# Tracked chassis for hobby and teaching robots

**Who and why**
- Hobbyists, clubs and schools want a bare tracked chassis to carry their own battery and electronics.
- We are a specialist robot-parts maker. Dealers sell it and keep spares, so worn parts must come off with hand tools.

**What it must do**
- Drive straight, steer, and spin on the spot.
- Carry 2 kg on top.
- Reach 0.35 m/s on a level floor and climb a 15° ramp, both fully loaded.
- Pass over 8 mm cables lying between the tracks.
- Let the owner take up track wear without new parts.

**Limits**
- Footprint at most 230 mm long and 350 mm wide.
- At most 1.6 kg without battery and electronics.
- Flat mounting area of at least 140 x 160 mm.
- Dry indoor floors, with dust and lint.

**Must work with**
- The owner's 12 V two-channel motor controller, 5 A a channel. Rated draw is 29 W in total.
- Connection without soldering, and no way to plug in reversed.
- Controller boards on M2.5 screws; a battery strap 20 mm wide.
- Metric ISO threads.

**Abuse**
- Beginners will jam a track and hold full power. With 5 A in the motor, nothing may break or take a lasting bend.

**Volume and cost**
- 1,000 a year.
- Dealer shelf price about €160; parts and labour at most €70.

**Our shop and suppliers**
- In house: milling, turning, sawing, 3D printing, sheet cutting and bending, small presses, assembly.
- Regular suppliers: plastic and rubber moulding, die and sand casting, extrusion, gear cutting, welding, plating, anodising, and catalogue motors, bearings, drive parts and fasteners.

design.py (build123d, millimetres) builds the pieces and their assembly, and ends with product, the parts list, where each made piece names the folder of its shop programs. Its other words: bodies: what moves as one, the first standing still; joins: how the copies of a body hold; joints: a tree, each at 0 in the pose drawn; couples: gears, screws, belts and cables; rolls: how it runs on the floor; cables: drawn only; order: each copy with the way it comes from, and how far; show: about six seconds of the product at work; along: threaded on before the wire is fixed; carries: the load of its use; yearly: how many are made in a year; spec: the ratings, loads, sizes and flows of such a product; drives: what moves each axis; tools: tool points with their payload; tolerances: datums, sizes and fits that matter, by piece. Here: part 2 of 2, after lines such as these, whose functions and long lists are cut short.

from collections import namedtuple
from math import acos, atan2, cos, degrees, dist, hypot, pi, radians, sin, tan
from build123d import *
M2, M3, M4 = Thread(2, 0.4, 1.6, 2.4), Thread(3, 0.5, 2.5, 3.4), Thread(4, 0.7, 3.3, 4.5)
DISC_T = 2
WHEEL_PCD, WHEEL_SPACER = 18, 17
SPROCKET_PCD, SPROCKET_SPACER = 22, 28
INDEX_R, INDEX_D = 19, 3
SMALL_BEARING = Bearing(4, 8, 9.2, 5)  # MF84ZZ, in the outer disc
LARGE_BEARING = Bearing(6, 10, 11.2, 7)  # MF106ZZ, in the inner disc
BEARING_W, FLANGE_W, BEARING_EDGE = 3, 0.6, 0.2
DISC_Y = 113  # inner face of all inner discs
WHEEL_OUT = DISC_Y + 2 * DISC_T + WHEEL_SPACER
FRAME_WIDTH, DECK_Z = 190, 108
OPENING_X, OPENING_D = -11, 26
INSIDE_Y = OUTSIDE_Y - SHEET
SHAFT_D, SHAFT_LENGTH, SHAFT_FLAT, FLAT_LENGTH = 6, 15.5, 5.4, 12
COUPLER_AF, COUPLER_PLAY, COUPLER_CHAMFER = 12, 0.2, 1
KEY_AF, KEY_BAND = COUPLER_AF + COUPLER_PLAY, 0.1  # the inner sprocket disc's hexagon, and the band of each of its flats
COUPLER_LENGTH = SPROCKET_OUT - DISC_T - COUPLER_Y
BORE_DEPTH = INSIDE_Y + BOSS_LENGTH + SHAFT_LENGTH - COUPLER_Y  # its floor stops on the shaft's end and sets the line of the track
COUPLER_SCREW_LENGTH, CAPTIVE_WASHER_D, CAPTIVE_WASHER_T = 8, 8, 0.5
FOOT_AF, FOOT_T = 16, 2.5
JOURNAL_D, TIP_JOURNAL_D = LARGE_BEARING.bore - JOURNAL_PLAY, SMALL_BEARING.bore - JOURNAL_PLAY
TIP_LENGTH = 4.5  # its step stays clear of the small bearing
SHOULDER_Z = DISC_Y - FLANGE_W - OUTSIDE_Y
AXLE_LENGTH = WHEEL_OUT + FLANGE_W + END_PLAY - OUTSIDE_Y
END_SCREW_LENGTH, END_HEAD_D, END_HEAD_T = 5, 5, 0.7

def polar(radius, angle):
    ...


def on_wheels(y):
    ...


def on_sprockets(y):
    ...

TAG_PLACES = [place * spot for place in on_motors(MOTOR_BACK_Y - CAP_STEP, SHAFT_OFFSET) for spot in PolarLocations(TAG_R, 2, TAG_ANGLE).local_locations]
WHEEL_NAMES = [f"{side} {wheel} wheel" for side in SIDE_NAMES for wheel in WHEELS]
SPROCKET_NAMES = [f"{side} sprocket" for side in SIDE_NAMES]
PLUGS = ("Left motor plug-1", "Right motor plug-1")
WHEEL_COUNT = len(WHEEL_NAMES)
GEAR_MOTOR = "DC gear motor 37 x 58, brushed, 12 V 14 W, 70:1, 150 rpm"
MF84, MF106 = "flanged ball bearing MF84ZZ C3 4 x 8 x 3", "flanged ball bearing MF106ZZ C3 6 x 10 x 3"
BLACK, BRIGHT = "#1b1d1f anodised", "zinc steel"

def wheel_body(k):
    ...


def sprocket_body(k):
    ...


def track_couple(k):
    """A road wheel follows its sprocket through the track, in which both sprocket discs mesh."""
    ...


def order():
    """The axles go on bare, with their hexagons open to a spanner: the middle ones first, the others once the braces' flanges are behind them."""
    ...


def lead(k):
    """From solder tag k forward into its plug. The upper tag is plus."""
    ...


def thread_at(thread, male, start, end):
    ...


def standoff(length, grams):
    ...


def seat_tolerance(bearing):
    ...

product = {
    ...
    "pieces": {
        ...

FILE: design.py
        "End cap": {"bought": GEAR_MOTOR, "material": "PA6", "finish": "dark grey plastic", "grams": 3},
        "Solder tag": {"bought": GEAR_MOTOR, "material": "brass", "finish": "brass", "grams": 0.1},
        "Output shaft": {"bought": GEAR_MOTOR, "material": "steel", "finish": BRIGHT, "grams": 6},
        "Left motor plug": {"bought": "panel plug Micro-Fit 3.0 with snap ears, 2 poles, 8.5 A", "material": "PA6", "finish": "black plastic", "grams": 1},
        "Right motor plug": {"bought": "panel plug Micro-Fit 3.0 with snap ears, 4 poles, pins in two opposite corners, 8.5 A", "material": "PA6",
                             "finish": "black plastic", "grams": 1.4},
        "Bearing outer ring": {"bought": MF84, "material": "bearing steel", "finish": BRIGHT, "grams": 0.45},
        "Bearing inner ring": {"bought": MF84, "material": "bearing steel", "finish": BRIGHT, "grams": 0.2},
        "Large bearing outer ring": {"bought": MF106, "material": "bearing steel", "finish": BRIGHT, "grams": 0.55},
        "Large bearing inner ring": {"bought": MF106, "material": "bearing steel", "finish": BRIGHT, "grams": 0.25},
        "Wheel spacer": standoff(WHEEL_SPACER, 2.2),
        "Sprocket spacer": standoff(SPROCKET_SPACER, 4.1),
        "Brace screw": {"bought": "ISO4762 M3x10", "finish": BRIGHT},
        "Brace nut": {"bought": "ISO10511 M3", "finish": BRIGHT},
        "Wheel screw with thread lock": {"bought": "ISO4762 M3x8", "finish": BRIGHT},
        "Sprocket screw with thread lock": {"bought": "ISO4762 M3x8", "finish": BRIGHT},
        "Coupler screw with thread lock": {"bought": "socket cap screw M4x8 with captive washer", "material": "steel", "finish": BRIGHT, "grams": 1.9,
                                           "threads": [thread_at(M4, True, 0, CAPTIVE_WASHER_T - COUPLER_SCREW_LENGTH)]},
        "Axle screw with thread lock": {"bought": "ISO4762 M4x8", "finish": BRIGHT},
        "Seat screw with locking patch": {"bought": "ISO4762 M4x10", "finish": BRIGHT},
        "Seat washer": {"bought": "large washer ISO 7093 M4", "material": "steel", "finish": BRIGHT, "grams": 0.8},
        "Motor screw with thread lock": {"bought": "ISO7045 M3x5", "finish": BRIGHT},
        "Set screw with thread lock": {"bought": "ISO4026 M3x4"},
        "End screw with thread lock": {"bought": "cross-recessed wafer-head screw M2x5", "material": "steel", "finish": BRIGHT, "grams": 0.2,
                                       "threads": [thread_at(M2, True, 0, -END_SCREW_LENGTH)]},
    },
    "bodies": {"frame": ["Frame-1"],
               **{name: sprocket_body(k) for k, name in enumerate(SPROCKET_NAMES)},
               **{name: wheel_body(k) for k, name in enumerate(WHEEL_NAMES)}},
    # An inward push on a wheel passes through the large bearing's flange to the axle's shoulder, an outward one through the small bearing's to the end screw.
    "joins": [[f"{ring}-{k + 1}", f"{disc}-{k + 1}", "press"] for k in range(WHEEL_COUNT)
              for ring, disc in (("Large bearing outer ring", "Inner wheel disc"), ("Bearing outer ring", "Outer wheel disc"))]
    + [[plug, "Front brace-1", "snap"] for plug in PLUGS],
    "joints": [{"name": name, "type": "hinge", "on": "frame", "moves": name, "at": list(place.position), "axis": [0, 1, 0]}
               for name, place in zip(SPROCKET_NAMES + WHEEL_NAMES, on_sprockets(INSIDE_Y) + on_wheels((DISC_Y + WHEEL_OUT) / 2))],
    "couples": [track_couple(k) for k in range(WHEEL_COUNT)],
    "rolls": {"along": [-1, 0, 0], "wheels": [[name, f"Outer wheel disc-{k + 1}"] for k, name in enumerate(WHEEL_NAMES)], "driven_by": "left middle wheel"},
    "drives": [{"joint": name, "by": [f"Gearbox-{k + 1}", f"Output shaft-{k + 1}"], "rated": 0.3, "peak": 1.4, "speed": 900} for k, name in enumerate(SPROCKET_NAMES)],
    "tools": [{"on": "Frame-1", "at": [OPENING_X + OPENING_D / 2, 0, DECK_Z], "payload_kg": 2}],
    "carries": [{"on": ["Frame-1"], "newtons": 20}],
    # The chassis is sold without controller and battery, so the two keyed plugs are its connectors.
    # Rail: 12 V from the owner's battery, through the fuse, main switch and dual H-bridge of the owner's controller.
    # Left motor: bridge A, Left motor plug-1, a red and a black lead of 0.75 mm2; 1.2 A rated, 5 A stalled.
    # Right motor: bridge B, Right motor plug-1, the same, with reversed polarity for straight travel, as the motors stand back to back.
    # The bridges' leads come down through the deck's opening to the plugs, which bear 8.5 A. There is no brake, encoder, sensor or fan.
    "cables": [lead(k) for k in range(len(TAG_PLACES))],
    "tolerances": {
        "Axle": {"datums": [[FOOT_AF / 3, 0, 0]], "features": [{"at": [0, 0, SHOULDER_Z + BEARING_W / 2], "d": JOURNAL_D, "size": "h7", "ra": 0.8},
                                                             {"at": [0, 0, AXLE_LENGTH - TIP_LENGTH / 2], "d": TIP_JOURNAL_D, "size": "h7", "ra": 0.8}]},
        "Inner wheel disc": seat_tolerance(LARGE_BEARING),
        "Outer wheel disc": seat_tolerance(SMALL_BEARING),
        "Inner sprocket disc": {"datums": [[INDEX_R - INDEX_D, 0, 0]],
                                "features": [{"at": [*polar(KEY_AF / 2, angle), DISC_T / 2], "place": KEY_BAND} for angle in range(0, 360, 60)]},
        "Coupler": {"datums": [[COUPLER_AF / 3, 0, COUPLER_LENGTH]], "features": [{"at": [0, 0, BORE_DEPTH / 2], "d": SHAFT_D, "size": "H7", "ra": 0.8}]},
    },
    "order": order(),
    "show": [{"move": {name: turn for name in SPROCKET_NAMES}, "seconds": seconds} for turn, seconds in ((-540, 2), (360, 2.5), (0, 1.5))],
    # The tracks slip on a floor at about 0.4 N m, so only a jammed track stalls a motor. Its maker lists 1.4 N m stalled, but 5 A
    # through good gears can give 2.4, and that is the load for sprockets, axles and frame: 176 N on a front wheel, 160 N on a rear one.
    # Under it the axles and the doubled front and rear seats stay below their yield by estimate.
    "spec": {"grams": 1430, "volts": 12, "watts": 29, "loads": [{"joint": name, "newton_metres": 2.4} for name in SPROCKET_NAMES]},
}
